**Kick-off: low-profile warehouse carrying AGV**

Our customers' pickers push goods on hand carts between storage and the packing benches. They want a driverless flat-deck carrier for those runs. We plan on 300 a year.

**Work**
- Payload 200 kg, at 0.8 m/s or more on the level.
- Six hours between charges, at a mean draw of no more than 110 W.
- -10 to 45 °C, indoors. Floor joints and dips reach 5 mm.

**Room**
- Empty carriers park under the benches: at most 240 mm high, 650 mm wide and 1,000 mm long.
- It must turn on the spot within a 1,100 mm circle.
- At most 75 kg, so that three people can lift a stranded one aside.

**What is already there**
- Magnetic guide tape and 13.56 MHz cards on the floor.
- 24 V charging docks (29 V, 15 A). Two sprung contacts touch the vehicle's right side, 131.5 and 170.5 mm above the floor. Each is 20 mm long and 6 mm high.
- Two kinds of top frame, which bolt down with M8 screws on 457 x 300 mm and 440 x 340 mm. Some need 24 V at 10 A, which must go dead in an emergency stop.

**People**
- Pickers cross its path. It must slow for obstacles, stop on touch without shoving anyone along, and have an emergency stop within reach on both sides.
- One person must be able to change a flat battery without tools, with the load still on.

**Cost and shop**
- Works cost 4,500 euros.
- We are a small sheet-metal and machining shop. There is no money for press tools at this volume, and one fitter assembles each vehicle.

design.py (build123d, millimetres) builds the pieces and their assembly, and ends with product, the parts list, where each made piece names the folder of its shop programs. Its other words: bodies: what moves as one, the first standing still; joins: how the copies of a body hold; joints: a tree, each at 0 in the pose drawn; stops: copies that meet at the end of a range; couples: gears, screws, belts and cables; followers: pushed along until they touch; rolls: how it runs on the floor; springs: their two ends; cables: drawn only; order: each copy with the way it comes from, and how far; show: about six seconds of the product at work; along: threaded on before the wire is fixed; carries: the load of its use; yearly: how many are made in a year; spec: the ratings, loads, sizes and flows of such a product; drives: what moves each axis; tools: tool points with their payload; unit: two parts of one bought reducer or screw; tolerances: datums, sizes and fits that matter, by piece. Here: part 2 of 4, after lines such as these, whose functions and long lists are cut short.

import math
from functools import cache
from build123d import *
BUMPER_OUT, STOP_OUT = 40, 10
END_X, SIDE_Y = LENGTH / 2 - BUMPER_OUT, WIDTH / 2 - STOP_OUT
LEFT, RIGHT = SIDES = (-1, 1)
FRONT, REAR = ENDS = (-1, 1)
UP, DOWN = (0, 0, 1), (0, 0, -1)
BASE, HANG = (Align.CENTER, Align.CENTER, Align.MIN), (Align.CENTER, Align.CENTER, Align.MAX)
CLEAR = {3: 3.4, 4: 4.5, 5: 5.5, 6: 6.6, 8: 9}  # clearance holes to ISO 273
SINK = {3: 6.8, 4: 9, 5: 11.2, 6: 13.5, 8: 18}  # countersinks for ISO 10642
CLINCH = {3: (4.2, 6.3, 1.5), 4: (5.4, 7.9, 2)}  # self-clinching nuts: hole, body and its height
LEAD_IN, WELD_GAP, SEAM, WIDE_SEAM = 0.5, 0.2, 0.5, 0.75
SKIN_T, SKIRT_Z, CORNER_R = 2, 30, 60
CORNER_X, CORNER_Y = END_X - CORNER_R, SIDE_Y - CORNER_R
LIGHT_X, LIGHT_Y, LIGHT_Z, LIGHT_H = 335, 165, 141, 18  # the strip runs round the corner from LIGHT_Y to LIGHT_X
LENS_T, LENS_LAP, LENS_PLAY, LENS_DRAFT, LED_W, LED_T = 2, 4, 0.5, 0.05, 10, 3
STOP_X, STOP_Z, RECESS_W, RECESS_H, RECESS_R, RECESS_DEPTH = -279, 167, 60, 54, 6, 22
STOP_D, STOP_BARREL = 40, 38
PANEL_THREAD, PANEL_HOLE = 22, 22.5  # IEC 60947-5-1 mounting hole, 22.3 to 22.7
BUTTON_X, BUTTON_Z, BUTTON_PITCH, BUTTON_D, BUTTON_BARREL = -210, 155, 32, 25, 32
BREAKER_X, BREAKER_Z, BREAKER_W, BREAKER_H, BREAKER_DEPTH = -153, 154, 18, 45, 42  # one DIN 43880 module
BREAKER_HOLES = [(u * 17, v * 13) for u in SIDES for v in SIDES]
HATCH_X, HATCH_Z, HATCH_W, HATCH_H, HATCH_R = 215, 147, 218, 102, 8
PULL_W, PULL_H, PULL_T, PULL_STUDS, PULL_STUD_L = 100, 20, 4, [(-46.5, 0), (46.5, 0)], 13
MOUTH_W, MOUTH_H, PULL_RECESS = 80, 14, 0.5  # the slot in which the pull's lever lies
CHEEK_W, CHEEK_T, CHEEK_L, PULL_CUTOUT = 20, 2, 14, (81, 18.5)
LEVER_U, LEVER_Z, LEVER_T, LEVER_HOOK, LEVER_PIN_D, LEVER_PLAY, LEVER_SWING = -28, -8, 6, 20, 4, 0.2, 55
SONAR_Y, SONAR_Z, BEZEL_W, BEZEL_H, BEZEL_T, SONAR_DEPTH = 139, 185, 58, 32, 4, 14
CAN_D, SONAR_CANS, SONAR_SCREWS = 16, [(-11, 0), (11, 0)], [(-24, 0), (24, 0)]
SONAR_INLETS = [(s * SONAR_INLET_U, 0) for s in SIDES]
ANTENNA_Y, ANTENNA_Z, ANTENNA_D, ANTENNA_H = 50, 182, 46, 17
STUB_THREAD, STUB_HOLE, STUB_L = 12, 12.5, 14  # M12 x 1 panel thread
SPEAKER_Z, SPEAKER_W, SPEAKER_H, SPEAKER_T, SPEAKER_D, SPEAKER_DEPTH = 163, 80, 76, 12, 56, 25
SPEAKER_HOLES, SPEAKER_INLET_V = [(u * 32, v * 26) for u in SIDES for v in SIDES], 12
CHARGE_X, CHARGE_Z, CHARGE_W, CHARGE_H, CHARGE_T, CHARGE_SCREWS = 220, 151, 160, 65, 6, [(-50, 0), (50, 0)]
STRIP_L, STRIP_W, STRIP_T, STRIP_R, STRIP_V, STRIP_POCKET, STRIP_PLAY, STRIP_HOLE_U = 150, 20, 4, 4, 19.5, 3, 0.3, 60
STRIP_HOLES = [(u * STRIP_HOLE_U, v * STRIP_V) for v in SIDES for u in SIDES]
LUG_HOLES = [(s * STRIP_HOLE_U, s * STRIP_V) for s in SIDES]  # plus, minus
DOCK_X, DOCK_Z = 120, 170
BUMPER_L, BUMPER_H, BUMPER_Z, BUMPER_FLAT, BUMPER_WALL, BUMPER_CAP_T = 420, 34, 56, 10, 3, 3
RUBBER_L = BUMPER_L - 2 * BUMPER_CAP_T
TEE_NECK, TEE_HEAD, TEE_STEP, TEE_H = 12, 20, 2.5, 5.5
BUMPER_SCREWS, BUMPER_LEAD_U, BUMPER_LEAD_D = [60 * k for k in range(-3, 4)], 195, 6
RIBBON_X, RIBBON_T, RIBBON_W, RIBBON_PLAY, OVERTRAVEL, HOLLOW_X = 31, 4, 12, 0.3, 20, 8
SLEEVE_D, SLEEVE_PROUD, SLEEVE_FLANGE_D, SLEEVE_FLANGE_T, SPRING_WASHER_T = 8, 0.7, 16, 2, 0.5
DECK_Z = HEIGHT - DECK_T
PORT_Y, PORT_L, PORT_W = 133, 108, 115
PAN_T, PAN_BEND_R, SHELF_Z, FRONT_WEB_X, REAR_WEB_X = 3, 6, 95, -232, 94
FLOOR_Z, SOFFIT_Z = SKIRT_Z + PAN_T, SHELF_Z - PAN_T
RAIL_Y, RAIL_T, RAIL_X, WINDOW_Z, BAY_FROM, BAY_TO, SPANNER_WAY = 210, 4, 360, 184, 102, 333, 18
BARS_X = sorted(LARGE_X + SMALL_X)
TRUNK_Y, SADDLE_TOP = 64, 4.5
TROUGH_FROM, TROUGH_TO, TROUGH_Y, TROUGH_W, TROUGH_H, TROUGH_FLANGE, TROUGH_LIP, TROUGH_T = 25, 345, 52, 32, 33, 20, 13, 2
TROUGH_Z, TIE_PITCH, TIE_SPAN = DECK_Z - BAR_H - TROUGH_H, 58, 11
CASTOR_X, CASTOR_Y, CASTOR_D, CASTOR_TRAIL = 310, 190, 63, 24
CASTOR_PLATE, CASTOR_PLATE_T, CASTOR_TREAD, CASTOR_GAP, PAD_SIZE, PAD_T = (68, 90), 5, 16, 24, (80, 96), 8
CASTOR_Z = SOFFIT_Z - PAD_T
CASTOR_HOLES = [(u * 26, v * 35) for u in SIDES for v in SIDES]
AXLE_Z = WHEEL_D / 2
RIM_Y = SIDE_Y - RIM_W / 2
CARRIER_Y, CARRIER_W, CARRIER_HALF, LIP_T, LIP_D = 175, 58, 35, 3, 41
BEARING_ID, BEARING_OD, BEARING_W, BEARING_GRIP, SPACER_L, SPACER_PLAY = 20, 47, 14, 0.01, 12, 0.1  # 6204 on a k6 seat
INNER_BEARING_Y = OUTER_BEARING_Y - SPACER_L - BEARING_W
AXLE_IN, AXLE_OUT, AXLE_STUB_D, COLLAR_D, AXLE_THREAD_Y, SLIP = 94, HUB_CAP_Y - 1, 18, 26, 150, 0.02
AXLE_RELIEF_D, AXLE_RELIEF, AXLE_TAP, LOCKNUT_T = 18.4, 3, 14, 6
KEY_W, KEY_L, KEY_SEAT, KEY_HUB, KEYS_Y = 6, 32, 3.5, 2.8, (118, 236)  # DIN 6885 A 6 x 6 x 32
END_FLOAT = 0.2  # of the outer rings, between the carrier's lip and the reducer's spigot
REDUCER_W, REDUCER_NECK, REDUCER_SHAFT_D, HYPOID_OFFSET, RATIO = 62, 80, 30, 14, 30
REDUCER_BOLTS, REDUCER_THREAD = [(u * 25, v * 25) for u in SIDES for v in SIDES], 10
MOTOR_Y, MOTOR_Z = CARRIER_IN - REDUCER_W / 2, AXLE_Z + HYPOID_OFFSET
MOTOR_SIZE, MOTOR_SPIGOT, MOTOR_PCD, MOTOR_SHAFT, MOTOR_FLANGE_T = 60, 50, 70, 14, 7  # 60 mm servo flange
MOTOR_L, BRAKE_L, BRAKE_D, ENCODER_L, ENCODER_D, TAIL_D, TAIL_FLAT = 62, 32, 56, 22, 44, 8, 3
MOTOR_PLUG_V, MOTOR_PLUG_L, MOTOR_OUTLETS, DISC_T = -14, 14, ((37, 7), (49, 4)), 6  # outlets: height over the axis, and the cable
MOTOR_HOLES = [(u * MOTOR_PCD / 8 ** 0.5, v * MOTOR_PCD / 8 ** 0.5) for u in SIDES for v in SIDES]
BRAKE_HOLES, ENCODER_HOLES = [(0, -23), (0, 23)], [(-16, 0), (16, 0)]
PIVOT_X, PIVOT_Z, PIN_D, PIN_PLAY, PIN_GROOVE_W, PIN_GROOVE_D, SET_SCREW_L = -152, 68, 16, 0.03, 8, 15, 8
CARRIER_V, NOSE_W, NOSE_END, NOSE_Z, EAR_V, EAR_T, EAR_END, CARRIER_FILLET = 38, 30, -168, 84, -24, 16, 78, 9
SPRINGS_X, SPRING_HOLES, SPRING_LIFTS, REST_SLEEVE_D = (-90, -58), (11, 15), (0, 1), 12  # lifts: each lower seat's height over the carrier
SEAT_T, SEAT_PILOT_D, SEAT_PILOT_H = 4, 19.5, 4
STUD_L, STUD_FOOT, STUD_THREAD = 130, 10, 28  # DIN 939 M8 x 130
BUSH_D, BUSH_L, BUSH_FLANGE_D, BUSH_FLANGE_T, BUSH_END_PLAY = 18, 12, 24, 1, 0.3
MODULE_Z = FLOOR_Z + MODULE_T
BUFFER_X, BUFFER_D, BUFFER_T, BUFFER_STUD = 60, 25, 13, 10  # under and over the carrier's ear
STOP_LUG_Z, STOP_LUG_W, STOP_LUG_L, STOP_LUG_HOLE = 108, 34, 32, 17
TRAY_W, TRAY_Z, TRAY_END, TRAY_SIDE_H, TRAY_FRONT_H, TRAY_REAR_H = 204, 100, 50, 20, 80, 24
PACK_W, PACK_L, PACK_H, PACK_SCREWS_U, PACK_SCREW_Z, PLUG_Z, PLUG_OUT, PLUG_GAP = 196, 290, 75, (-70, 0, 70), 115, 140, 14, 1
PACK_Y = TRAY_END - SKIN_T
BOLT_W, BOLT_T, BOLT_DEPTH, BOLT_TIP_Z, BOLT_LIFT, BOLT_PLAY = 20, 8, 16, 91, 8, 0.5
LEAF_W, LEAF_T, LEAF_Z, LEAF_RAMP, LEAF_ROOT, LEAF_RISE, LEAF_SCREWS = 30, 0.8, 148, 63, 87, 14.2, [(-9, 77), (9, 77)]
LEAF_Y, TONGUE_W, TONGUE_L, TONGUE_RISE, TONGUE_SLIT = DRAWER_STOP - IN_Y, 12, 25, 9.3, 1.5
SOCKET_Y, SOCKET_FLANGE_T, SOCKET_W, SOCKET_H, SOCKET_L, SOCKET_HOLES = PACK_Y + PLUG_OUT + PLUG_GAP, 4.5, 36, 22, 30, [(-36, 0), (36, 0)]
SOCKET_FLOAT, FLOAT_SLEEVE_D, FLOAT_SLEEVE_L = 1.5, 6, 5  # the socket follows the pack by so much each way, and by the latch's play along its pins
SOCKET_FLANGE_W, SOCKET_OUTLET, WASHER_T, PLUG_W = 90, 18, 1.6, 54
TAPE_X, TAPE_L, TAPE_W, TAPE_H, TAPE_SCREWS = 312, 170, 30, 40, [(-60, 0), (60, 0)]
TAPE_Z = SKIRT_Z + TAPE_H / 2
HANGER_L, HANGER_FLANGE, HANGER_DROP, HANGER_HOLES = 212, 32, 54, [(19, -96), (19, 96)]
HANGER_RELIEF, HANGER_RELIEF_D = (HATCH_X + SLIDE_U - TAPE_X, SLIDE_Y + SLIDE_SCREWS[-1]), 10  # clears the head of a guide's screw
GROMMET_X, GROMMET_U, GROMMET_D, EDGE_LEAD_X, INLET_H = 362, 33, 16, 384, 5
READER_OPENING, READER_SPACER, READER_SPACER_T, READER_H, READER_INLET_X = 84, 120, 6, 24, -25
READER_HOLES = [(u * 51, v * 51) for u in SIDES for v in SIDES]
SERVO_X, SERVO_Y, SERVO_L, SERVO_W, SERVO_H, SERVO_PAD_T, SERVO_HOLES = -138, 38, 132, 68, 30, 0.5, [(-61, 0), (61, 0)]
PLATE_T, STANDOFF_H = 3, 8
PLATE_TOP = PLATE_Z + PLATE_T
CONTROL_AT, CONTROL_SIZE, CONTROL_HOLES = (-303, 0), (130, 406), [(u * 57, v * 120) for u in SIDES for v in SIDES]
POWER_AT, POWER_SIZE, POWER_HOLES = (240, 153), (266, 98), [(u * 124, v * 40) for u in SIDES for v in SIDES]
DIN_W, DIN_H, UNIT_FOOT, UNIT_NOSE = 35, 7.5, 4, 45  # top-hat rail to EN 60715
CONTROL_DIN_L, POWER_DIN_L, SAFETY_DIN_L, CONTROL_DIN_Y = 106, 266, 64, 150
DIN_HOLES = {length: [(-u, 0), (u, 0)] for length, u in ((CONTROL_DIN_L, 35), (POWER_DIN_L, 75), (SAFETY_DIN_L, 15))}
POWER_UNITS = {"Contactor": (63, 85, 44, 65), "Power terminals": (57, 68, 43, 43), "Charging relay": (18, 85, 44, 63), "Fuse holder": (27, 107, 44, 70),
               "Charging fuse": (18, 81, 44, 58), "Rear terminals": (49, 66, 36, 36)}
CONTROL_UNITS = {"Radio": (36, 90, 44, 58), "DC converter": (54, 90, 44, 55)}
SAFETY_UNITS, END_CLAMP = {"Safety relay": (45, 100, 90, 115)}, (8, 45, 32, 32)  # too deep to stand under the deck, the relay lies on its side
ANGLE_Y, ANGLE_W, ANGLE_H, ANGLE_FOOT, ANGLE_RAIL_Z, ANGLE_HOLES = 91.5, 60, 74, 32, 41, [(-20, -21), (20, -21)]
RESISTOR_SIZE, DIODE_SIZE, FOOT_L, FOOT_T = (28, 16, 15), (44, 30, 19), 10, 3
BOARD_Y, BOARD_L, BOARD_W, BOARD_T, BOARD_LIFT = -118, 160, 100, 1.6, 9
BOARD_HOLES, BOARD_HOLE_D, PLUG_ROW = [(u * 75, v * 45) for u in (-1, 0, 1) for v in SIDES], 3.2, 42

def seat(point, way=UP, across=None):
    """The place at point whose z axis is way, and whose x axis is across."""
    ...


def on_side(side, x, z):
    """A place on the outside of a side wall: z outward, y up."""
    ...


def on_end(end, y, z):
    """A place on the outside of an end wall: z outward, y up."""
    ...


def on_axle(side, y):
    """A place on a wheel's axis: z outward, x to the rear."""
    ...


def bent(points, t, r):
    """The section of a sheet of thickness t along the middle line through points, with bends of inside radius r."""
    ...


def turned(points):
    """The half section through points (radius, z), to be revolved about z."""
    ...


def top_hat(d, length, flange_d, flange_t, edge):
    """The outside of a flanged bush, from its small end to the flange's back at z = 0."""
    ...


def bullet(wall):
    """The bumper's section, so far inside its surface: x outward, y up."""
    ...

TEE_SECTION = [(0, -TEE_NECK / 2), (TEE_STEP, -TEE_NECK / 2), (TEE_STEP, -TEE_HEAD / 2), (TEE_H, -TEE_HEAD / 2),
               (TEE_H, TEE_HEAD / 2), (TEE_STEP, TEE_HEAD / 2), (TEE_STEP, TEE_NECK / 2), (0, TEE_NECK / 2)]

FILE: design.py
def bumper_section():
    """A safety edge: a slot for the rail, a close chamber in the nose for the switching ribbon, and behind that a hollow that folds as the vehicle stops."""
    inner = bullet(BUMPER_WALL)
    with BuildSketch() as hollow:
        add(inner)
        with Locations((HOLLOW_X, 0)):
            Rectangle(BUMPER_FLAT - HOLLOW_X, BUMPER_H - 2 * BUMPER_WALL, align=(Align.MIN, Align.CENTER))
            Rectangle(OVERTRAVEL, BUMPER_H, align=(Align.MIN, Align.CENTER), mode=Mode.INTERSECT)
    with BuildSketch() as section:
        add(bullet(0))
        add(hollow.sketch, mode=Mode.SUBTRACT)
        with Locations((RIBBON_X, 0)):
            Rectangle(RIBBON_T + RIBBON_PLAY, RIBBON_W + 2 * RIBBON_PLAY, align=(Align.MIN, Align.CENTER), mode=Mode.SUBTRACT)
        Polygon(*TEE_SECTION, align=None, mode=Mode.SUBTRACT)
    return section.sketch


def make_bumper():
    with BuildPart() as bumper:
        extrude(bumper_section(), amount=RUBBER_L / 2, both=True)
        with Locations(seat((0, 0, -BUMPER_LEAD_U), (-1, 0, 0))):
            Hole(BUMPER_LEAD_D / 2, RIBBON_X + 1)
    return bumper.part


def make_bumper_rail():
    with BuildPart() as rail:
        with BuildSketch():
            Polygon(*TEE_SECTION, align=None)
        extrude(amount=RUBBER_L / 2, both=True)
        with Locations(*[seat((TEE_H, 0, u), (1, 0, 0)) for u in BUMPER_SCREWS]):
            CounterSinkHole(CLEAR[3] / 2, SINK[3] / 2, counter_sink_angle=90)
        with Locations(seat((TEE_H, 0, -BUMPER_LEAD_U), (1, 0, 0))):
            Hole(BUMPER_LEAD_D / 2)
    return rail.part


def make_bumper_cap():
    with BuildPart() as cap:
        extrude(bullet(0), amount=BUMPER_CAP_T / 2, both=True)
    return cap.part


def corner_band(outer, thickness, beyond):
    """A band round the corner's centre, from radius outer inward, that runs beyond the ends of the light's slot."""
    r = outer - thickness / 2
    return bent([(r, LIGHT_Y - CORNER_Y - beyond), (r, r), (LIGHT_X - CORNER_X - beyond, r)], thickness, outer - thickness)


DIAGONAL = Plane.XY.rotated((0, 0, -45))


def make_light_lens():
    """The nose fills the slot, flush with the skin, and its ends lean so that it goes in along the corner's diagonal, which is x."""
    inside, far, nose, flange = CORNER_R - SKIN_T, CORNER_R + 1, LIGHT_H / 2 - LENS_PLAY, LIGHT_H / 2 + LENS_LAP
    low, back = LIGHT_Y - CORNER_Y + LENS_PLAY, LIGHT_X - CORNER_X + LENS_PLAY
    half = [(-LENS_T, flange), (0, flange - LENS_DRAFT), (0, nose), (SKIN_T, nose - LENS_DRAFT)]
    with BuildLine(DIAGONAL) as path:
        FilletPolyline((inside, -CORNER_R), (inside, inside), (-CORNER_R, inside), radius=inside)
    with BuildPart() as lens:
        with BuildSketch(Plane(DIAGONAL.location * seat((inside, -CORNER_R, 0), (0, -1, 0)))) as section:
            Polygon(*[(u, -v) for u, v in half], *half[::-1], align=None)
            fillet(section.vertices().group_by(Axis.X)[1].filter_by_position(Axis.Y, -LIGHT_H / 2, LIGHT_H / 2), LENS_PLAY)
        sweep(path=path.line)
        with BuildSketch(DIAGONAL):
            Polygon((0, low - LENS_LAP - inside), (inside, low - LENS_LAP), (inside, low), (far, low + far - inside), (far, far), (back + far - inside, far),
                    (back, inside), (back - LENS_LAP, inside), (back - LENS_LAP - inside, 0), align=None)
        extrude(amount=LIGHT_H, both=True, mode=Mode.INTERSECT)
    return lens.part


def make_sensor_bezel():
    with BuildPart() as bezel:
        with BuildSketch():
            RectangleRounded(BEZEL_W, BEZEL_H, 4)
            with Locations(*SONAR_CANS):
                Circle(CAN_D / 2 + 0.25, mode=Mode.SUBTRACT)
        extrude(amount=BEZEL_T)
        with Locations(*[(u, v, BEZEL_T) for u, v in SONAR_SCREWS]):
            CounterSinkHole(CLEAR[3] / 2, SINK[3] / 2, counter_sink_angle=90)
    return bezel.part


def make_charging_insulator():
    with BuildPart() as insulator:
        Box(CHARGE_W, CHARGE_H, CHARGE_T, align=BASE)
        with BuildSketch(Plane.XY.offset(CHARGE_T)):
            with GridLocations(0, 2 * STRIP_V, 1, 2):
                RectangleRounded(STRIP_L + 2 * STRIP_PLAY, STRIP_W + 2 * STRIP_PLAY, STRIP_R + STRIP_PLAY)
        extrude(amount=-STRIP_POCKET, mode=Mode.SUBTRACT)
        with Locations(*STRIP_HOLES):
            Hole(CLEAR[4] / 2)
        with Locations(*LUG_HOLES):
            Hole(SLEEVE_D / 2 + 0.1)
        with Locations(*[(u, v, CHARGE_T) for u, v in CHARGE_SCREWS]):
            CounterSinkHole(CLEAR[4] / 2, SINK[4] / 2, counter_sink_angle=90)
    return insulator.part


def make_charging_strip():
    with BuildPart() as strip:
        with BuildSketch():
            RectangleRounded(STRIP_L, STRIP_W, STRIP_R)
        extrude(amount=-STRIP_T)
        with GridLocations(2 * STRIP_HOLE_U, 0, 2, 1):
            CounterSinkHole(CLEAR[4] / 2, SINK[4] / 2, counter_sink_angle=90)
    return strip.part


SLEEVE_L = CHARGE_T - STRIP_POCKET + SLEEVE_PROUD
CONTACT_SLEEVE = top_hat(SLEEVE_D, SLEEVE_L, SLEEVE_FLANGE_D, SLEEVE_FLANGE_T, 0.3)


def make_contact_sleeve():
    """Strip, sleeve and lug are clamped metal to metal. The flange stands clear of the insulator, and a wave washer under it holds the strip in"""
    with BuildPart() as sleeve:
        revolve(turned([(0, SLEEVE_FLANGE_T + SLEEVE_L), *CONTACT_SLEEVE, (0, 0)]), Axis.Z)
        Hole(CLEAR[4] / 2)
    return sleeve.part


# Carriers of the electrics

def make_cable_trough():
    """Hangs under the rear cross bars. Its wall and floor part the loom from the battery and its plug; slots take the ties"""
    wall, lip, floor, top = TROUGH_Y + TROUGH_T / 2, TROUGH_Y + TROUGH_W - TROUGH_T / 2, TROUGH_T / 2, TROUGH_H - TROUGH_T / 2
    section = bent([(TROUGH_Y + TROUGH_FLANGE, top), (wall, top), (wall, floor), (lip, floor), (lip, TROUGH_LIP)], TROUGH_T, TROUGH_T)
    with BuildPart() as trough:
        extrude(Plane.YZ.offset(TROUGH_FROM) * section, amount=TROUGH_TO - TROUGH_FROM, dir=(1, 0, 0))
        with Locations(*[(x, TRUNK_Y, TROUGH_H) for x in BARS_X[2:]]):
            Hole(CLINCH[4][0] / 2, TROUGH_T)
        with BuildSketch():
            with Locations(((TROUGH_FROM + TROUGH_TO) / 2, TROUGH_Y + TROUGH_W / 2)):
                with GridLocations(TIE_PITCH, TIE_SPAN, 6, 2):
                    SlotOverall(8, 2.5)
        extrude(amount=TROUGH_T, mode=Mode.SUBTRACT)
    return trough.part


ANGLE_RAIL = seat((0, 0, ANGLE_RAIL_Z), (0, -1, 0), UP)


def make_relay_bracket():
    """An angle on the control plate that holds the safety relay's rail upright, on its face y = 0"""
    mid = PLATE_T / 2
    with BuildPart() as bracket:
        extrude(Plane.YZ * bent([(mid, ANGLE_H), (mid, mid), (-ANGLE_FOOT, mid)], PLATE_T, PLATE_T), amount=ANGLE_W / 2, both=True)
        with Locations(*ANGLE_HOLES):
            Hole(CLEAR[4] / 2)
        with Locations(ANGLE_RAIL):
            with Locations(*DIN_HOLES[SAFETY_DIN_L]):
                Hole(CLINCH[4][0] / 2)
    return bracket.part


def make_sensor_bracket():
    """Slots set the tape sensor's height"""
    mid = -PLATE_T / 2
    with BuildPart() as bracket:
        extrude(Plane.XZ * bent([(mid, -HANGER_DROP), (mid, mid), (HANGER_FLANGE, mid)], PLATE_T, PLATE_T), amount=HANGER_L / 2, both=True)
        with Locations(*HANGER_HOLES):
            Hole(CLEAR[3] / 2)
        with Locations(HANGER_RELIEF):
            Hole(HANGER_RELIEF_D / 2)
        with BuildSketch(Plane.YZ.shift_origin((0, 0, TAPE_Z - SOFFIT_Z))):
            with Locations(*TAPE_SCREWS):
                SlotCenterToCenter(8, CLEAR[4], rotation=90)
        extrude(amount=-PLATE_T, mode=Mode.SUBTRACT)
    return bracket.part


def drilled_plate(size, *patterns):
    with BuildSketch() as outline:
        RectangleRounded(*size, 5)
        for holes, d in patterns:
            with Locations(*holes):
                Circle(d / 2, mode=Mode.SUBTRACT)
    return outline.sketch


def make_reader_spacer():
    """Closes the floor's opening with plastic, which the card reader sees through"""
    with BuildPart() as spacer:
        extrude(drilled_plate((READER_SPACER, READER_SPACER), (READER_HOLES, CLEAR[3])), amount=READER_SPACER_T)
    return spacer.part


CONTROL_CLINCHES = [(v, CONTROL_DIN_Y + u) for u, v in DIN_HOLES[CONTROL_DIN_L]] + [(u, ANGLE_Y + v) for u, v in ANGLE_HOLES]
BOARD_POSTS, BOARD_POST_D = [(-v, BOARD_Y + u) for u, v in BOARD_HOLES], 4.2


def make_control_plate():
    with BuildPart() as plate:
        extrude(drilled_plate(CONTROL_SIZE, (CONTROL_HOLES, CLEAR[3]), (CONTROL_CLINCHES, CLINCH[4][0]), (BOARD_POSTS, BOARD_POST_D)), amount=PLATE_T)
        with BuildSketch():
            with Locations((-CONTROL_SIZE[0] / 2, -GROMMET_U)):
                SlotOverall(28, GROMMET_D)  # passes the tape sensor's cable
        extrude(amount=PLATE_T, mode=Mode.SUBTRACT)
    return plate.part


def make_power_plate():
    with BuildPart() as plate:
        extrude(drilled_plate(POWER_SIZE, (POWER_HOLES, CLEAR[3]), (DIN_HOLES[POWER_DIN_L], CLINCH[4][0])), amount=PLATE_T)
    return plate.part


def make_controller_board():
    with BuildPart() as board:
        with BuildSketch():
            Rectangle(BOARD_L, BOARD_W)  # Eurocard
            with Locations(*BOARD_HOLES):
                Circle(BOARD_HOLE_D / 2, mode=Mode.SUBTRACT)
        extrude(amount=BOARD_T)
    return board.part


# Standard parts

HEX_KEY = {3: 2, 4: 2.5, 5: 3, 6: 4, 8: 5}
NUT, LOCK_NUT_H = {3: (5.5, 2.4), 4: (7, 3.2), 6: (10, 5.2), 8: (13, 6.8)}, {4: 5, 6: 7, 8: 9.2}


def hexagon(across):
    with BuildSketch() as outline:
        RegularPolygon(across / 2, 6, major_radius=False)
    return outline.sketch


@cache
def make_cap_screw(d, length):
    """ISO 4762"""
    with BuildPart() as screw:
        Cylinder({3: 5.5, 4: 7, 5: 8.5, 6: 10, 8: 13}[d] / 2, d, align=BASE)
        Cylinder(d / 2, length, align=HANG)
        extrude(Pos(0, 0, d) * hexagon({3: 2.5, 4: 3, 5: 4, 6: 5, 8: 6}[d]), amount=-d / 2, mode=Mode.SUBTRACT)
    return screw.part


@cache
def make_button_screw(d, length):
    """ISO 7380"""
    r, high = {3: 5.7, 4: 7.6, 5: 9.5, 6: 10.5, 8: 14}[d] / 2, 0.55 * d
    with BuildPart() as screw:
        revolve(turned([(0, -length), (d / 2, -length), (d / 2, 0), (r, 0), (r, 0.15 * high), (0.9 * r, 0.4 * high), (0.45 * r, high), (0, high)]), Axis.Z)
        extrude(Pos(0, 0, high) * hexagon(HEX_KEY[d]), amount=-0.6 * high, mode=Mode.SUBTRACT)
    return screw.part


@cache
def make_sunk_screw(d, length):
    """ISO 10642"""
    r = 1.12 * d
    with BuildPart() as screw:
        revolve(turned([(0, -length), (d / 2, -length), (d / 2, d / 2 - r), (r, 0), (0, 0)]), Axis.Z)
        extrude(hexagon(HEX_KEY[d]), amount=-0.4 * d, mode=Mode.SUBTRACT)
    return screw.part


def make_set_screw():
    """ISO 4026 M6"""
    with BuildPart() as screw:
        revolve(turned([(0, -SET_SCREW_L), (2, -SET_SCREW_L), (3, 1 - SET_SCREW_L), (3, 0), (0, 0)]), Axis.Z)
        extrude(hexagon(3), amount=-3, mode=Mode.SUBTRACT)
    return screw.part


def make_tapping_screw():
    with BuildPart() as screw:
        revolve(turned([(0, -13), (0.4, -13), (2.1, -9.6), (2.1, 0), (4, 0), (4, 2), (2.6, 3.5), (0, 3.5)]), Axis.Z)
    return screw.part


@cache
def make_nut(d, across, high):
    with BuildPart() as nut:
        extrude(hexagon(across), amount=high)
        Hole(d / 2)
    return nut.part


@cache
def make_lock_nut(d):
    """ISO 10511"""
    across, high = NUT[d]
    with BuildPart() as nut:
        extrude(hexagon(across), amount=high)
        Cylinder(0.47 * across, LOCK_NUT_H[d], align=BASE)
        Hole(d / 2)
    return nut.part


@cache
def make_clinch_nut(d):
    shank, body, high = CLINCH[d]
    with BuildPart() as nut:
        Cylinder(body / 2, high, align=BASE)
        Cylinder(shank / 2, 0.9, align=HANG)
        Hole(d / 2)
    return nut.part


RING_D, RING_T, RING_U, RING_L = 10, 0.8, 7.5, 14


def make_cable_lug():
    with BuildPart() as lug:
        Cylinder(RING_D / 2, RING_T, align=BASE)
        Box(RING_U - 1.5, 4, RING_T, align=(Align.MIN, Align.CENTER, Align.MIN))
        with Locations((RING_U - 1.5, 0, 0)):
            Box(RING_T, 4, 6, align=(Align.MAX, Align.CENTER, Align.MIN))
        with Locations((RING_U, 0, RING_L)):
            Cylinder(2.6, RING_L - 5, align=HANG)
        Hole(4.3 / 2)
    return lug.part


@cache
def make_sleeve(bore, d, length):
    """Washers, studs, dowels, standoffs, sleeves and bearing rings."""
    with BuildPart() as sleeve:
        Cylinder(d / 2, abs(length), align=BASE if length > 0 else HANG)
        if bore:
            Hole(bore / 2)
    return sleeve.part


@cache
def make_standoff(d, high, stud, depth):
    """Hexagon, male and female."""
    with BuildPart() as standoff:
        extrude(hexagon(NUT[d][0]), amount=high)
        Cylinder(d / 2, stud, align=HANG)
        with Locations((0, 0, high)):
            Hole(d / 2, depth)
    return standoff.part


def make_spring_stud():
    """DIN 939: threaded at both ends, plain where the seat slides."""
    with BuildPart() as stud:
        with Locations((0, 0, -STUD_FOOT)):
            Cylinder(8 / 2, STUD_FOOT + STUD_L, align=BASE)
        chamfer(stud.edges().filter_by(GeomType.CIRCLE), LEAD_IN)
    return stud.part


def make_buffer():
    with BuildPart() as buffer:
        Cylinder(BUFFER_D / 2, BUFFER_T, align=BASE)
        Cylinder(8 / 2, BUFFER_STUD, align=HANG)
    return buffer.part


@cache
def inlet(cable):
    """The keyed socket on a bought unit for the plug of a cable of that diameter; its foot is sunk into the unit."""
    r = cable / 2 + 1
    with BuildPart() as socket:
        revolve(turned([(0, -1), (r + 1, -1), (r + 1, INLET_H), (r, INLET_H), (r, 0), (0, 0)]), Axis.Z)
        with Locations((r, 0, 0)):
            Box(1.2, 1, INLET_H, align=BASE)
    return socket.part


def make_bush():
    bore, r, end = PIN_D / 2, BUSH_D / 2, BUSH_FLANGE_T - BUSH_L
    with BuildPart() as bush:
        revolve(turned([(bore, end), (r - LEAD_IN, end), (r, end + 1), (r, 0), (BUSH_FLANGE_D / 2, 0), (BUSH_FLANGE_D / 2, BUSH_FLANGE_T), (bore, BUSH_FLANGE_T)]), Axis.Z)
    return bush.part


def make_key():
    with BuildPart() as key:
        with BuildSketch():
            SlotOverall(KEY_L, KEY_W)
        extrude(amount=KEY_W)
    return key.part


def make_locknut():
    """KM4"""
    with BuildPart() as nut:
        revolve(turned([(BEARING_ID / 2, 0), (16, 0), (16, LOCKNUT_T - 1.5), (13, LOCKNUT_T), (BEARING_ID / 2, LOCKNUT_T)]), Axis.Z)
        with PolarLocations(16, 4):
            Box(4, 4, 2 * LOCKNUT_T, mode=Mode.SUBTRACT)
    return nut.part


def make_grommet():
    r = GROMMET_D / 2
    with BuildPart() as grommet:
        revolve(turned([(r - 2, -2), (r + 3, -2), (r + 3, 0), (r, 0), (r, PAN_T), (r + 1, PAN_T), (r, PAN_T + 2), (r - 2, PAN_T + 2)]), Axis.Z)
    return grommet.part


def make_lead_bush():
    """Lines the lead's way through the skin and the bumper's rail, and through the shelf."""
    r, long = BUMPER_LEAD_D / 2, SKIN_T + TEE_H
    with BuildPart() as bush:
        revolve(turned([(r - 0.8, -2), (r + 2, -2), (r + 2, 0), (r + 0.1, 0), (r + 0.1, long - 1), (r - 0.3, long), (r - 0.8, long)]), Axis.Z)
    return bush.part


def make_cable_saddle():
    """Open at one side, so the trunk unhooks when a drive module comes out."""
    with BuildPart() as saddle:
        with BuildSketch(Plane.YZ):
            with Locations((0, -17)):
                RectangleRounded(38, 34, 5)
            with Locations((0, -SADDLE_TOP)):
                RectangleRounded(34, 27, 3, align=(Align.CENTER, Align.MAX), mode=Mode.SUBTRACT)
            with Locations((-18, -12)):
                Rectangle(4, 8, mode=Mode.SUBTRACT)
        extrude(amount=5, both=True)
        Hole(4 / 2, SADDLE_TOP)
    return saddle.part


# Bought units of the drive

PINION_D, PINION_TIP = 12, 14


def make_reducer_case():
    """z = 0 is its middle, and either face mounts. The motor's flange looks along -x, above the axle by the hypoid's offset."""
    neck = Plane(seat((-REDUCER_NECK, HYPOID_OFFSET, 0), (-1, 0, 0)))
    with BuildPart() as case:
        with BuildSketch():
            RectangleRounded(2 * CARRIER_HALF, 2 * CARRIER_HALF, 5)
        extrude(amount=REDUCER_W / 2, both=True)
        with BuildSketch():
            Circle((BEARING_OD - 0.04) / 2)
            Circle(LIP_D / 2, mode=Mode.SUBTRACT)
        extrude(amount=INNER_BEARING_Y - SPACER_L - END_FLOAT - MOTOR_Y, both=True)
        with BuildSketch(neck):
            RectangleRounded(MOTOR_SIZE, MOTOR_SIZE, 4)
        extrude(amount=-10)
        with Locations(neck):
            Cylinder(27, REDUCER_NECK - CARRIER_HALF, align=HANG)
            CounterBoreHole(PINION_D / 2 + 0.1, MOTOR_SPIGOT / 2 + 0.02, 3.5, REDUCER_NECK - PINION_TIP + 1)
            Hole(10, 10)
            with Locations((0, 0, -4.9)):
                Cylinder(13.1, 35.2, align=HANG, mode=Mode.SUBTRACT)
            with Locations(*MOTOR_HOLES):
                Hole(5 / 2, 10)
        Cylinder(28, REDUCER_W - 16, mode=Mode.SUBTRACT)
        Hole(REDUCER_SHAFT_D / 2 + 0.03)
        with Locations(*REDUCER_BOLTS):
            Hole(CLEAR[5] / 2)
    return case.part


def make_reducer_output():
    """The hollow shaft with its crown wheel of 60 teeth."""
    room = REDUCER_W / 2 - 8.2
    with BuildPart() as output:
        Cylinder(REDUCER_SHAFT_D / 2, REDUCER_W - 2)
        revolve(turned([(0, PINION_D / 2 + 0.1), (27, PINION_D / 2 + 0.1), (27, room), (0, room)]), Axis.Z)
        with Locations((0, 0, -room)):
            Cylinder(19, 3, align=BASE)
        Hole(AXLE_STUB_D / 2)
        Box(AXLE_STUB_D / 2 + KEY_HUB, KEY_W, 2 * REDUCER_W, align=(Align.MIN, Align.CENTER, Align.CENTER), mode=Mode.SUBTRACT)
    return output.part


def make_reducer_input():
    """The keyed sleeve for the motor's shaft and the two-start pinion, about the motor's flange."""
    bore, r, tip = MOTOR_SHAFT / 2, PINION_D / 2, REDUCER_NECK - PINION_TIP
    with BuildPart() as pinion:
        revolve(turned([(bore, 5), (13.05, 5), (13.05, 40), (r, 40), (r, tip - 5), (r - 1.5, tip), (0, tip), (0, 31), (bore, 31)]), Axis.Z)
        with Locations((0, 0, 5)):
            Box(bore + 2.3, 5, 26, align=(Align.MIN, Align.CENTER, Align.MIN), mode=Mode.SUBTRACT)
    return pinion.part


def make_motor_stator():
    """z = 0 is the flange's face. The angled sockets stand on the +x side, and look toward the carrier's pivot."""
    with BuildPart() as stator:
        with BuildSketch():
            RectangleRounded(MOTOR_SIZE, MOTOR_SIZE, 4)
        extrude(amount=-MOTOR_L)
        with BuildSketch(Plane.XY.offset(-MOTOR_FLANGE_T)):
            with GridLocations(MOTOR_SIZE, MOTOR_SIZE, 2, 2):
                RectangleRounded(22, 22, 5)
        extrude(amount=-MOTOR_L, mode=Mode.SUBTRACT)
        Cylinder(MOTOR_SPIGOT / 2, 3, align=BASE)
        with Locations((MOTOR_SIZE / 2, 0, MOTOR_PLUG_V)):
            Box(24, 16, MOTOR_PLUG_L, align=(Align.MIN, Align.CENTER, Align.MAX))
        for u, cable in MOTOR_OUTLETS:
            with Locations(seat((u, 0, MOTOR_PLUG_V - MOTOR_PLUG_L), DOWN)):
                add(inlet(cable))
        with Locations((0, 0, -MOTOR_L / 2)):
            Cylinder(15.5, 40.4, mode=Mode.SUBTRACT)
        with Locations((0, 0, 3)):
            Hole(MOTOR_SHAFT / 2 + 0.03, MOTOR_L / 2)
        Hole(TAIL_D / 2 + 0.03)
        with Locations(*MOTOR_HOLES):
            Hole(CLEAR[5] / 2)
        with Locations(*[seat((u, v, -MOTOR_L), DOWN) for u, v in BRAKE_HOLES]):
            Hole(3 / 2, 6)
    return stator.part


def make_motor_rotor():
    drum, tail = -MOTOR_L / 2, -MOTOR_L - BRAKE_L - ENCODER_L + 6
    with BuildPart() as rotor:
        revolve(turned([(0, tail), (TAIL_D / 2, tail), (TAIL_D / 2, drum - 20), (15, drum - 20), (15, drum + 20), (MOTOR_SHAFT / 2, drum + 20), (MOTOR_SHAFT / 2, 30), (0, 30)]), Axis.Z)
        with Locations((0, 0, 8)):
            Box(MOTOR_SHAFT / 2 + 2, 5, 20, align=(Align.MIN, Align.CENTER, Align.MIN))
        with Locations((TAIL_FLAT, 0, -MOTOR_L - 2)):
            Box(TAIL_D, TAIL_D, BRAKE_L + ENCODER_L, align=(Align.MIN, Align.CENTER, Align.MAX), mode=Mode.SUBTRACT)  # drives both discs
    return rotor.part


BRAKE_DISC_D, ENCODER_DISC_D = 36, 22


def make_brake():
    """z = 0 is its rear face."""
    with BuildPart() as brake:
        Cylinder(BRAKE_D / 2, BRAKE_L, align=HANG)
        with Locations(seat((0, BRAKE_D / 2, -BRAKE_L / 2), (0, 1, 0))):
            add(inlet(3))
        with Locations((0, 0, -BRAKE_L / 2)):
            Cylinder(BRAKE_DISC_D / 2 + 1, DISC_T + 0.4, mode=Mode.SUBTRACT)
        Hole(TAIL_D / 2 + 0.1)
        with Locations(*BRAKE_HOLES):
            CounterBoreHole(CLEAR[3] / 2, 3.2, BRAKE_L - 16)
        with Locations(*ENCODER_HOLES):
            Hole(3 / 2, 6)
    return brake.part


def make_encoder():
    with BuildPart() as encoder:
        Cylinder(ENCODER_D / 2, ENCODER_L, align=HANG)
        fillet(encoder.edges().sort_by(Axis.Z)[-1], 1.5)
        with Locations(seat((0, ENCODER_D / 2, -ENCODER_L / 2), (0, 1, 0))):
            add(inlet(4))
        with Locations((0, 0, -ENCODER_L / 2)):
            Cylinder(ENCODER_DISC_D / 2 + 0.5, DISC_T + 0.4, mode=Mode.SUBTRACT)
        with Locations(seat((0, 0, -ENCODER_L), DOWN)):
            Hole(TAIL_D / 2 + 0.1, ENCODER_L - 4)
        with Locations(*ENCODER_HOLES):
            CounterBoreHole(CLEAR[3] / 2, 3.2, ENCODER_L - 16)
    return encoder.part


def make_disc(d):
    """The turning part of the brake or the encoder, whose bore takes the flat of the motor's rear shaft."""
    with BuildPart() as disc:
        with BuildSketch():
            Circle(d / 2)
            Circle(TAIL_D / 2, mode=Mode.SUBTRACT)
            with Locations((TAIL_FLAT, 0)):
                Rectangle(TAIL_D / 2, TAIL_D, align=(Align.MIN, Align.CENTER))
        extrude(amount=DISC_T / 2, both=True)
    return disc.part


CASTOR_WHEEL_V, CASTOR_AXLE_V = (CASTOR_GAP + CASTOR_TREAD) / 2, CASTOR_D / 2 - CASTOR_Z
RACE_R, RACE_V, CROWN_V = 26, -8, -13

LINK_U, LINK_HALF, LINK_W, LINK_TAIL, LINK_PIN_D, LEG_END, LEG_ROOF = -24, 6, 14, -40, 6, 2, 10
CASTOR_SPRING_U, CASTOR_SPRING_D, CASTOR_SPRING_WIRE, CASTOR_SPRING_V = 16, 20, 3.2, CASTOR_AXLE_V + LINK_HALF
LINK_AXIS = seat((LINK_U, 0, CASTOR_AXLE_V), (0, 1, 0))


def make_castor_plate():
    with BuildPart() as plate:
        extrude(drilled_plate(CASTOR_PLATE, (CASTOR_HOLES, CLEAR[6])), amount=-CASTOR_PLATE_T)
        revolve(turned([(0, 0), (RACE_R, 0), (RACE_R, RACE_V), (6, RACE_V), (6, CROWN_V + 1.9), (10, CROWN_V + 1.9), (10, CROWN_V + 0.3), (0, CROWN_V + 0.3)]), Axis.Z)
    return plate.part


def make_castor_fork():
    """z = 0 is the castor's mounting face. The leg stands between the two wheels, and its slot stops the link both ways."""
    axle = CASTOR_AXLE_V
    with BuildPart() as fork:
        with BuildSketch(Plane.XZ):
            Polygon((-22, CROWN_V), (LINK_TAIL, axle + 2 * LINK_HALF), (LINK_TAIL, axle - 8), (LINK_U + 8, axle - 8), (LEG_END, axle + LINK_HALF), (LEG_END, CROWN_V), align=None)
        extrude(amount=CASTOR_GAP / 2 - 1, both=True)
        with Locations((0, 0, CROWN_V)):
            Cylinder(RACE_R, RACE_V - CROWN_V - 0.1, align=BASE)
            Cylinder(10.5, 2, align=BASE, mode=Mode.SUBTRACT)
        Hole(6.05, -CROWN_V)
        for start, roof in ((LINK_TAIL, LINK_HALF), (LINK_U - 8, LEG_ROOF)):
            with Locations((start, 0, axle + roof)):
                Box(CASTOR_D, LINK_W + 0.4, CASTOR_D / 2, align=(Align.MIN, Align.CENTER, Align.MAX), mode=Mode.SUBTRACT)
        with Locations(LINK_AXIS):
            Cylinder(LINK_PIN_D / 2, CASTOR_GAP - 2)
    return fork.part


def make_castor_link():
    """Hinged in the fork, it carries the spring and the axle; the wheels trail along x."""
    half = CASTOR_GAP / 2 + CASTOR_TREAD
    with BuildPart() as link:
        for start, width in ((LINK_TAIL, LINK_W), (LEG_END + 3, CASTOR_GAP - 0.4)):
            with Locations((start, 0, CASTOR_AXLE_V)):
                Box(CASTOR_TRAIL + LINK_HALF - start, width, 2 * LINK_HALF, align=(Align.MIN, Align.CENTER, Align.CENTER))
        with Locations(seat((CASTOR_TRAIL, 0, CASTOR_AXLE_V), (0, 1, 0))):
            Cylinder(4, 2 * half)
            with Locations(*[(0, 0, s * (half - 0.9)) for s in SIDES]):
                Cylinder(6, 1.8)
        with Locations(LINK_AXIS):
            Hole(LINK_PIN_D / 2 + 0.04)
    return link.part


def make_castor_wheel():
    with BuildPart() as wheel:
        Cylinder(CASTOR_D / 2, CASTOR_TREAD)
        fillet(wheel.edges().filter_by(GeomType.CIRCLE), 2)
        with Locations(*[seat((0, 0, s * CASTOR_TREAD / 2), (0, 0, s)) for s in SIDES]):
            CounterBoreHole(4.04, 6.5, 2)
    return wheel.part


# Bought units on the skin; z = 0 is the panel's outer face

def make_stop_body():
    with BuildPart() as body:
        revolve(turned([(0, -STOP_BARREL), (PANEL_THREAD / 2, -STOP_BARREL), (PANEL_THREAD / 2, 0), (15, 0), (15, 10), (0, 10)]), Axis.Z)
    return body.part


def make_stop_head():
    top, r = RECESS_DEPTH + STOP_OUT, STOP_D / 2
    with BuildPart() as head:
        with BuildSketch(Plane.XZ):
            with BuildLine():
                Polyline((0, top), (0, 10), (11, 10), (11, top - 16), (r - 2, top - 16), (r, top - 14), (r, top - 9))
                TangentArc((0, top), (r - 3, top - 5), tangent=(1, 0))
                RadiusArc((r - 3, top - 5), (r, top - 9), 5)
            make_face()
        revolve(axis=Axis.Z)
    return head.part


def make_button():
    r = PANEL_THREAD / 2
    with BuildPart() as button:
        revolve(turned([(0, -BUTTON_BARREL), (r, -BUTTON_BARREL), (r, 0), (BUTTON_D / 2, 0), (BUTTON_D / 2, 1), (r, 2), (10, 2), (10, -1), (7, -1), (7, 2), (0, 2)]), Axis.Z)
    return button.part


def make_button_ring():
    with BuildPart() as light:
        revolve(turned([(7, -1), (10, -1), (10, 1.9), (7, 1.9)]), Axis.Z)
    return light.part


TOGGLE_V = -14


def make_breaker():
    with BuildPart() as breaker:
        with Locations((0, 0, -SKIN_T)):
            Box(BREAKER_W, 80, BREAKER_DEPTH, align=HANG)
            Box(42, 34, 2, align=HANG)
            Box(BREAKER_W, BREAKER_H, SKIN_T + 1, align=BASE)
        with Locations(*[seat((s * (BREAKER_W / 2 - 2.5), TOGGLE_V, 1), (1, 0, 0)) for s in SIDES]):
            Cylinder(7, 5)
        with Locations(seat((0, TOGGLE_V, 4), (1, 0, 0))):
            Cylinder(1.5, BREAKER_W - 2)
        with Locations(*BREAKER_HOLES):
            Hole(CLEAR[3] / 2)
        with Locations((0, BREAKER_H / 2 - 5, 1)):
            Box(BREAKER_W, 0.8, 1, mode=Mode.SUBTRACT)  # seam of the label's window
    return breaker.part


def make_breaker_toggle():
    with BuildPart() as toggle:
        with BuildSketch(Plane.YZ):
            with Locations((TOGGLE_V, 1)):
                Circle(6.5)
                SlotCenterPoint((0, 0), (-5, 6.5), 4)
                Rectangle(BREAKER_H, 20, align=(Align.CENTER, Align.MAX), mode=Mode.SUBTRACT)
            with Locations((TOGGLE_V, 4)):
                Circle(1.5, mode=Mode.SUBTRACT)
        extrude(amount=BREAKER_W / 2 - 5, both=True)
    return toggle.part


def make_sonar():
    with BuildPart() as sonar:
        with Locations((0, 0, -SKIN_T)):
            Box(BEZEL_W - 2, 22, SONAR_DEPTH, align=HANG)
            with Locations(*SONAR_CANS):
                Cylinder(CAN_D / 2, SKIN_T + BEZEL_T + 0.5, align=BASE)
            with Locations(*SONAR_SCREWS):
                Hole(3 / 2, 8)
        with Locations(*[(u, v, BEZEL_T + 0.5) for u, v in SONAR_CANS]):
            Hole(CAN_D / 2 - 2, 2)
        with Locations(*[seat((u, v, -SKIN_T - SONAR_DEPTH), DOWN) for u, v in SONAR_INLETS]):
            add(inlet(3))
    return sonar.part


def make_antenna():
    r = ANTENNA_D / 2
    with BuildPart() as antenna:
        revolve(turned([(0, -STUB_L), (STUB_THREAD / 2, -STUB_L), (STUB_THREAD / 2, 0), (r, 0), (r - 0.5, ANTENNA_H - 2), (r - 6, ANTENNA_H), (0, ANTENNA_H)]), Axis.Z)
        fillet(antenna.edges().filter_by(GeomType.CIRCLE).sort_by(Axis.Z)[-2], 1.5)
    return antenna.part


def make_panel_socket():
    """The operator panel's socket under its fluted cap."""
    with BuildPart() as socket:
        revolve(turned([(0, -STUB_L), (STUB_THREAD / 2, -STUB_L), (STUB_THREAD / 2, 0), (10, 0), (10, 3), (8, 3), (8, 12), (7, 13), (0, 13)]), Axis.Z)
        with Locations((0, 0, 4)):
            with PolarLocations(8.5, 10):
                Cylinder(1.2, 10, align=BASE, mode=Mode.SUBTRACT)
    return socket.part


def make_dock_sensor():
    with BuildPart() as sensor:
        revolve(turned([(0, -STUB_L), (STUB_THREAD / 2, -STUB_L), (STUB_THREAD / 2, 0), (9, 0), (9, 1.5), (8.5, 2), (0, 2)]), Axis.Z)
    return sensor.part


def make_speaker():
    grille = 31
    with BuildPart() as speaker:
        with BuildSketch():
            RectangleRounded(SPEAKER_W, SPEAKER_H, 4)
        extrude(amount=SPEAKER_T)
        fillet(speaker.edges().group_by(Axis.Z)[-1], 2)
        Cylinder(SPEAKER_D / 2, SPEAKER_DEPTH, align=HANG)
        with Locations(seat((0, SPEAKER_INLET_V, -SPEAKER_DEPTH), DOWN)):
            add(inlet(3))
        with BuildSketch(Plane.XY.offset(SPEAKER_T)):
            with GridLocations(0, 5, 1, 12):
                Rectangle(2 * grille, 2)
            Circle(grille, mode=Mode.INTERSECT)
        extrude(amount=-3, mode=Mode.SUBTRACT)
        with Locations(*[seat((u, v, 0), DOWN) for u, v in SPEAKER_HOLES]):
            Hole(4 / 2, 8)
    return speaker.part


LEVER_AXIS, LEVER_HUB_R, LEVER_REACH = seat((LEVER_U, 0, LEVER_Z), (0, -1, 0)), PULL_T - PULL_RECESS - LEVER_Z, MOUTH_W / 2 - LEVER_U - LEVER_PLAY
PEG_D, PEG_REACH, PEG_ANGLE = 3, 15.5, 37.5


def make_pull():
    """The latch's bezel, whose studs clamp hatch, tray and case together. Its cheeks carry the lever, and the undercut end of its slot stops it."""
    with BuildPart() as pull:
        Box(PULL_W, PULL_H, PULL_T, align=BASE)
        chamfer(pull.edges().group_by(Axis.Z)[-1], 1)
        with BuildSketch(Plane.XY.offset(PULL_T)):
            Rectangle(PULL_W - 5, MOUTH_H)
        extrude(amount=-PULL_RECESS, mode=Mode.SUBTRACT)
        with BuildSketch(Plane(LEVER_AXIS)):
            Circle(LEVER_HUB_R + LEVER_PLAY)
            for angle in (0, LEVER_SWING):
                Rectangle(LEVER_REACH + LEVER_PLAY, 2 * LEVER_HUB_R, rotation=angle, align=(Align.MIN, Align.CENTER))
        extrude(amount=MOUTH_H / 2, both=True, mode=Mode.SUBTRACT)
        with Locations(*[(LEVER_U, s * (MOUTH_H + CHEEK_T) / 2) for s in SIDES]):
            Box(CHEEK_W, CHEEK_T, CHEEK_L, align=HANG)
        with Locations(LEVER_AXIS):
            Hole(LEVER_PIN_D / 2 + 0.03)
        with Locations(*PULL_STUDS):
            Cylinder(4 / 2, PULL_STUD_L, align=HANG)
    return pull.part


def make_pull_lever():
    """Lies flush. Pressed, it springs out by 25 degrees; pulled on, its peg lifts the bolt, and its hooked end is the drawer's handle.
    Its catch and spring are left undrawn"""
    with BuildPart() as lever:
        with BuildSketch(Plane(LEVER_AXIS)):
            with Locations((0, LEVER_HUB_R)):
                Rectangle(LEVER_REACH, LEVER_T, align=(Align.MIN, Align.MAX))
            with Locations((LEVER_REACH, LEVER_HUB_R)):
                Rectangle(LEVER_T, LEVER_HOOK, align=Align.MAX)
            Circle(LEVER_REACH, mode=Mode.INTERSECT)
            Circle(LEVER_HUB_R)
        extrude(amount=MOUTH_H / 2 - LEVER_PLAY, both=True)
        with Locations(LEVER_AXIS):
            Cylinder(LEVER_PIN_D / 2, MOUTH_H + 2 * CHEEK_T)
        with Locations(Pos(LEVER_U, 0, LEVER_Z) * Rot(0, PEG_ANGLE, 0)):
            Cylinder(PEG_D / 2, PEG_REACH, align=HANG)
    return lever.part


POCKET_HALF, WING_T, WING_U, WING_RAMP, CASE_WALL, CASE_FOOT = 9.5, 3.5, -33, 14, 2, -42
FROM_FOOT = (Align.CENTER, Align.MIN, Align.MAX)


def make_latch_case():
    """The lever's pocket behind the tray's front, and the bolt's guide; its spring is left undrawn"""
    face, depth, roof = -2 * SKIN_T, BOLT_DEPTH + BOLT_T - 2 * SKIN_T + 0.1, POCKET_HALF + BOLT_LIFT
    with BuildPart() as case:
        with Locations((0, 0, face)):
            Box(PULL_W + 4, 16, CASE_WALL, align=HANG)
        with Locations((0, CASE_FOOT, face)):
            Box(MOUTH_W + 2 * CASE_WALL, roof + CASE_WALL - CASE_FOOT, depth + CASE_WALL, align=FROM_FOOT)
        with Locations((0, -POCKET_HALF, face)):
            Box(MOUTH_W, 2 * POCKET_HALF, depth, align=FROM_FOOT, mode=Mode.SUBTRACT)
        with Locations((0, 0, 0.1 - BOLT_DEPTH)):
            Box(MOUTH_W, roof, BOLT_T + 0.2, align=FROM_FOOT, mode=Mode.SUBTRACT)
            with Locations((0, CASE_FOOT)):
                Box(BOLT_W + 0.2, -CASE_FOOT, BOLT_T + 0.2, align=FROM_FOOT, mode=Mode.SUBTRACT)
        with Locations(*PULL_STUDS):
            Hole(CLEAR[4] / 2)
    return case.part


def make_latch_bolt():
    """The lever's peg lifts it by the ramp of its wing. Its square face stands in the shelf's slot, and its bevel rides over the sill as the drawer shuts"""
    tip, near, far, top = BOLT_TIP_Z - HATCH_Z, -BOLT_DEPTH, -BOLT_DEPTH - BOLT_T, POCKET_HALF
    with BuildPart() as bolt:
        with BuildSketch(Plane.YZ):
            Polygon((tip, near), (tip, near - 1), (tip + BOLT_T - 1, far), (top, far), (top, near), align=None)
        extrude(amount=BOLT_W / 2, both=True)
        with BuildSketch(Plane.XY.offset(far)):
            Polygon((0, -top), (0, top), (WING_U, top), (WING_U, WING_RAMP - top), (WING_U + WING_RAMP, -top), align=None)
        extrude(amount=WING_T, dir=UP)
    return bolt.part


def make_led_strip():
    with BuildPart() as strip:
        extrude(corner_band(CORNER_R - SKIN_T - LENS_T, LED_T, 0), amount=LED_W / 2, both=True)
    return strip.part


# Bought electrics

def make_ribbon():
    with BuildPart() as ribbon:
        Box(RIBBON_T, RIBBON_W, RUBBER_L - RIBBON_PLAY, align=(Align.MIN, Align.CENTER, Align.CENTER))
    return ribbon.part


PLUG_PINS, PLUG_PIN_D, CONTACT_D = [(-10, 0), (10, 0)], 6, 9
SIGNAL_PINS, SIGNAL_PIN_D, SIGNAL_PIN_L = [(0, v) for v in (-7.5, -2.5, 2.5, 7.5)], 2, 6  # CAN, and a pilot loop that parts 6 mm before the poles
GUIDE_PINS, GUIDE_PIN_D, GUIDE_PIN_L, GUIDE_TAPER, GUIDE_TIP_D = [(-21, 0), (21, 0)], 6, 20, 6, 1.5  # they are home 2 mm before the poles meet
PACK_LEAF_HOLES = [(LEAF_Y + v - PACK_Y, LEAF_Z + u - TRAY_Z - SKIN_T) for u, v in LEAF_SCREWS]


def make_battery():
    """y = 0 is the face with the plug, whose live contacts are shrouded, and z = 0 the underside."""
    with BuildPart() as pack:
        Box(PACK_W, PACK_L, PACK_H, align=(Align.CENTER, Align.MAX, Align.MIN))
        fillet(pack.edges(), 3)
        with Locations(seat((0, 0, PLUG_Z - TRAY_Z - SKIN_T), (0, 1, 0))):
            Box(PLUG_W, SOCKET_H, PLUG_OUT, align=BASE)
            with Locations(*[(u, v, PLUG_OUT) for u, v in GUIDE_PINS]):
                CounterSinkHole(GUIDE_PIN_D / 2 + 0.02, GUIDE_PIN_D / 2 + 1.5, GUIDE_PIN_L + 1, counter_sink_angle=90)
            with Locations(*[(u, v, PLUG_OUT) for u, v in PLUG_PINS]):
                CounterSinkHole(PLUG_PIN_D / 2, PLUG_PIN_D / 2 + 1.5, PLUG_OUT, counter_sink_angle=90)
            with Locations(*[(u, v, PLUG_OUT) for u, v in SIGNAL_PINS]):
                CounterSinkHole(SIGNAL_PIN_D / 2 + 0.1, SIGNAL_PIN_D, SIGNAL_PIN_L, counter_sink_angle=90)
        with Locations(*[seat((PACK_W / 2, v, z), (1, 0, 0)) for v, z in PACK_LEAF_HOLES]):
            Hole(3 / 2, 7)
        with Locations(*[seat((u, 0, PACK_SCREW_Z - TRAY_Z - SKIN_T), (0, 1, 0)) for u in PACK_SCREWS_U]):
            Hole(5 / 2, 10)
    return pack.part


def make_battery_socket():
    """Floats on two sleeves; its guide pins draw it into line with the pack."""
    with BuildPart() as socket:
        Box(SOCKET_FLANGE_W, SOCKET_H + 4, SOCKET_FLANGE_T, align=HANG)
        Box(SOCKET_W, SOCKET_H, SOCKET_L, align=HANG)
        with Locations(*[(u, v, GUIDE_PIN_L - GUIDE_TAPER) for u, v in GUIDE_PINS]):
            Cylinder(GUIDE_PIN_D / 2, GUIDE_PIN_L - GUIDE_TAPER, align=HANG)
            Cone(GUIDE_PIN_D / 2, GUIDE_TIP_D / 2, GUIDE_TAPER, align=BASE)
        with Locations(*[(u, v, -2) for u, v in PLUG_PINS]):
            Cylinder(CONTACT_D / 2, SOCKET_L - 4, align=HANG, mode=Mode.SUBTRACT)
            Cylinder(PLUG_PIN_D / 2, 2, align=BASE, mode=Mode.SUBTRACT)
        with Locations(*[seat((s * SOCKET_W / 2, 0, -SOCKET_OUTLET), (s, 0, 0)) for s in SIDES]):
            Hole(3, 8)  # the crimped tails leave sideways
        with Locations(*SIGNAL_PINS):
            Cylinder(SIGNAL_PIN_D / 2, SIGNAL_PIN_L, align=BASE)
        with Locations(*SOCKET_HOLES):
            Hole(FLOAT_SLEEVE_D / 2 + SOCKET_FLOAT)
    return socket.part


def make_socket_contact():
    with BuildPart() as contact:
        Cylinder(CONTACT_D / 2, SOCKET_L - 4, align=HANG)
        Cylinder(PLUG_PIN_D / 2, PLUG_OUT, align=BASE)
        chamfer(contact.edges().sort_by(Axis.Z)[-1], 1)
    return contact.part


PORT_BARREL = 22


def make_port_socket():
    r = PANEL_THREAD / 2
    with BuildPart() as socket:
        revolve(turned([(0, -PORT_BARREL), (r, -PORT_BARREL), (r, 0), (14, 0), (14, 3), (10, 3), (10, 12), (8, 12), (8, 4), (0, 4)]), Axis.Z)
        with Locations((0, 0, 4)):
            with PolarLocations(4.5, 4):
                Cylinder(1, 6, align=BASE)
            with Locations((0, 8)):
                Box(2, 3, 8, align=BASE)
    return socket.part


def make_tape_sensor():
    with BuildPart() as sensor:
        Box(TAPE_W, TAPE_L, TAPE_H, align=(Align.MIN, Align.CENTER, Align.CENTER))
        fillet(sensor.edges().filter_by(Axis.Y), 2)
        with Locations(*[seat((0, u, v), (-1, 0, 0)) for u, v in TAPE_SCREWS]):
            Hole(4 / 2, 8)
        with Locations(seat((TAPE_W, GROMMET_U, 0), (1, 0, 0))):
            add(inlet(4))
    return sensor.part


def make_card_reader():
    with BuildPart() as reader:
        with BuildSketch():
            RectangleRounded(READER_OPENING - 4, READER_OPENING - 4, 6)
        extrude(amount=READER_H)
        extrude(drilled_plate((READER_SPACER - 6, READER_SPACER - 6), (READER_HOLES, CLEAR[3])), amount=3)
        with Locations((READER_INLET_X, 0, READER_H)):
            add(inlet(4))
    return reader.part


def make_servo_drive():
    with BuildPart() as drive:
        extrude(drilled_plate((SERVO_L, SERVO_W), (SERVO_HOLES, CLEAR[3])), amount=3)
        Box(SERVO_L - 22, SERVO_W, SERVO_H - 6, align=BASE)
        with GridLocations(36, 0, 3, 1):
            Box(28, SERVO_W - 12, SERVO_H, align=BASE)  # plugs: motor and Hall sensors; encoder, bus and safe torque off; supply
    return drive.part


def make_thermal_pad():
    with BuildPart() as pad:
        extrude(drilled_plate((SERVO_L, SERVO_W), (SERVO_HOLES, CLEAR[3])), amount=SERVO_PAD_T)
    return pad.part


def make_din_rail(length):
    with BuildPart() as rail:
        with Locations((0, 0, DIN_H)):
            Box(length, DIN_W, 1, align=HANG)
        Box(length, 27, DIN_H, align=BASE)
        with Locations((0, 0, 1)):
            Box(length, 25, DIN_H, align=BASE, mode=Mode.SUBTRACT)
        with Locations(*DIN_HOLES[length]):
            Hole(CLEAR[4] / 2)
    return rail.part


@cache
def make_rail_unit(width, length, shoulder, front):
    """A case clipped to the rail. Wires enter its two ends, or the top of a push-in block."""
    with BuildPart() as unit:
        with Locations((0, 0, UNIT_FOOT)):
            Box(width, length, DIN_H + shoulder - UNIT_FOOT, align=BASE)
            Box(width, UNIT_NOSE, DIN_H + front - UNIT_FOOT, align=BASE)
        with Locations((0, 0, DIN_H)):
            Box(width, DIN_W, 1, align=HANG, mode=Mode.SUBTRACT)
            Box(width, DIN_W - 1.5, DIN_H, align=HANG, mode=Mode.SUBTRACT)
    return unit.part


def make_footed_case(length, width, high):
    """A potted aluminium case with a foot at each end."""
    with BuildPart() as case:
        Box(length, width, high, align=BASE)
        Box(length + 2 * FOOT_L, width, FOOT_T, align=BASE)
        with GridLocations(length + FOOT_L, 0, 2, 1):
            Hole(CLEAR[3] / 2)
    return case.part


# Places

LEVELS = (-1, 1)  # lower, upper
PIVOTS = [seat((PIVOT_X, s * CARRIER_Y, PIVOT_Z), (0, -1, 0)) for s in SIDES]
BLOCKS = [Pos(PIVOT_X, s * CARRIER_Y, MODULE_Z) for s in SIDES]
FLIPS = [Rot(180, 0, 0), Rot(0, 0, 0)]  # what is drawn for the right is turned over for the left
REDUCERS = [seat((0, s * MOTOR_Y, AXLE_Z), (0, -1, 0)) for s in SIDES]
MOTORS = [seat((-REDUCER_NECK, s * MOTOR_Y, MOTOR_Z), (1, 0, 0), UP) for s in SIDES]
BRAKES = [m * seat((0, 0, -MOTOR_L - BRAKE_L), DOWN, (-s, 0, 0)) for m, s in zip(MOTORS, SIDES)]
ENCODERS = [b * Pos(0, 0, ENCODER_L) for b in BRAKES]
WHEELS = [on_axle(s, RIM_Y) for s in SIDES]
BUFFERS = [place for s in SIDES for place in (Pos(BUFFER_X, s * CARRIER_Y, MODULE_Z), seat((BUFFER_X, s * (RAIL_Y - RAIL_T - STOP_LUG_HOLE), STOP_LUG_Z), DOWN))]
STUDS = [Pos(x, s * CARRIER_Y, MODULE_Z) for s in SIDES for x in SPRINGS_X]
SPRING_FEET = [Pos(x, s * CARRIER_Y, NOSE_Z + lift + SEAT_T) for s in SIDES for x, lift in zip(SPRINGS_X, SPRING_LIFTS)]
REST_SLEEVE_L = NOSE_Z + SPRING_LIFTS[1] - MODULE_Z
TURNS = [Rot(0, 0, 180), Rot(0, 0, 0)]  # what is drawn for the rear or the right is turned to the front or the left
CORNERS = [seat((e * CORNER_X, s * CORNER_Y, LIGHT_Z), (0, 0, e * s), (e, 0, 0)) for e in ENDS for s in SIDES]
SONARS = [on_end(e, s * SONAR_Y, SONAR_Z) for e in ENDS for s in SIDES]
BUMPERS = [turn * seat((END_X, 0, BUMPER_Z), (0, -1, 0)) for turn in TURNS]
STOPS = [on_side(s, STOP_X, STOP_Z) for s in SIDES]
BUTTONS = [on_side(s, BUTTON_X, BUTTON_Z + k * BUTTON_PITCH) for s in SIDES for k in (1, 0, -1)]
STUBS = [on_end(FRONT, -ANTENNA_Y, ANTENNA_Z), on_end(FRONT, ANTENNA_Y, ANTENNA_Z), on_end(FRONT, 0, ANTENNA_Z), on_side(RIGHT, DOCK_X, DOCK_Z)]
BREAKER, HATCH = on_side(LEFT, BREAKER_X, BREAKER_Z), on_side(LEFT, HATCH_X, HATCH_Z)
CHARGER, SPEAKER = on_side(RIGHT, CHARGE_X, CHARGE_Z), on_end(REAR, 0, SPEAKER_Z)
STRIP_FACE = CHARGE_T - STRIP_POCKET + STRIP_T
PORT, SOCKET = Pos(0, PORT_Y, DECK_Z), seat((HATCH_X, SOCKET_Y, PLUG_Z), (0, -1, 0))
ANGLE = Pos(CONTROL_AT[0], ANGLE_Y, PLATE_TOP)
RAILS = [(Location((CONTROL_AT[0], CONTROL_DIN_Y, PLATE_TOP), (0, 0, 90)), CONTROL_DIN_L, CONTROL_UNITS), (Pos(*POWER_AT, PLATE_TOP), POWER_DIN_L, POWER_UNITS),
         (ANGLE * ANGLE_RAIL, SAFETY_DIN_L, SAFETY_UNITS)]
RAIL_FIXINGS = [rail * Pos(*hole) for rail, length, _ in RAILS for hole in DIN_HOLES[length]]
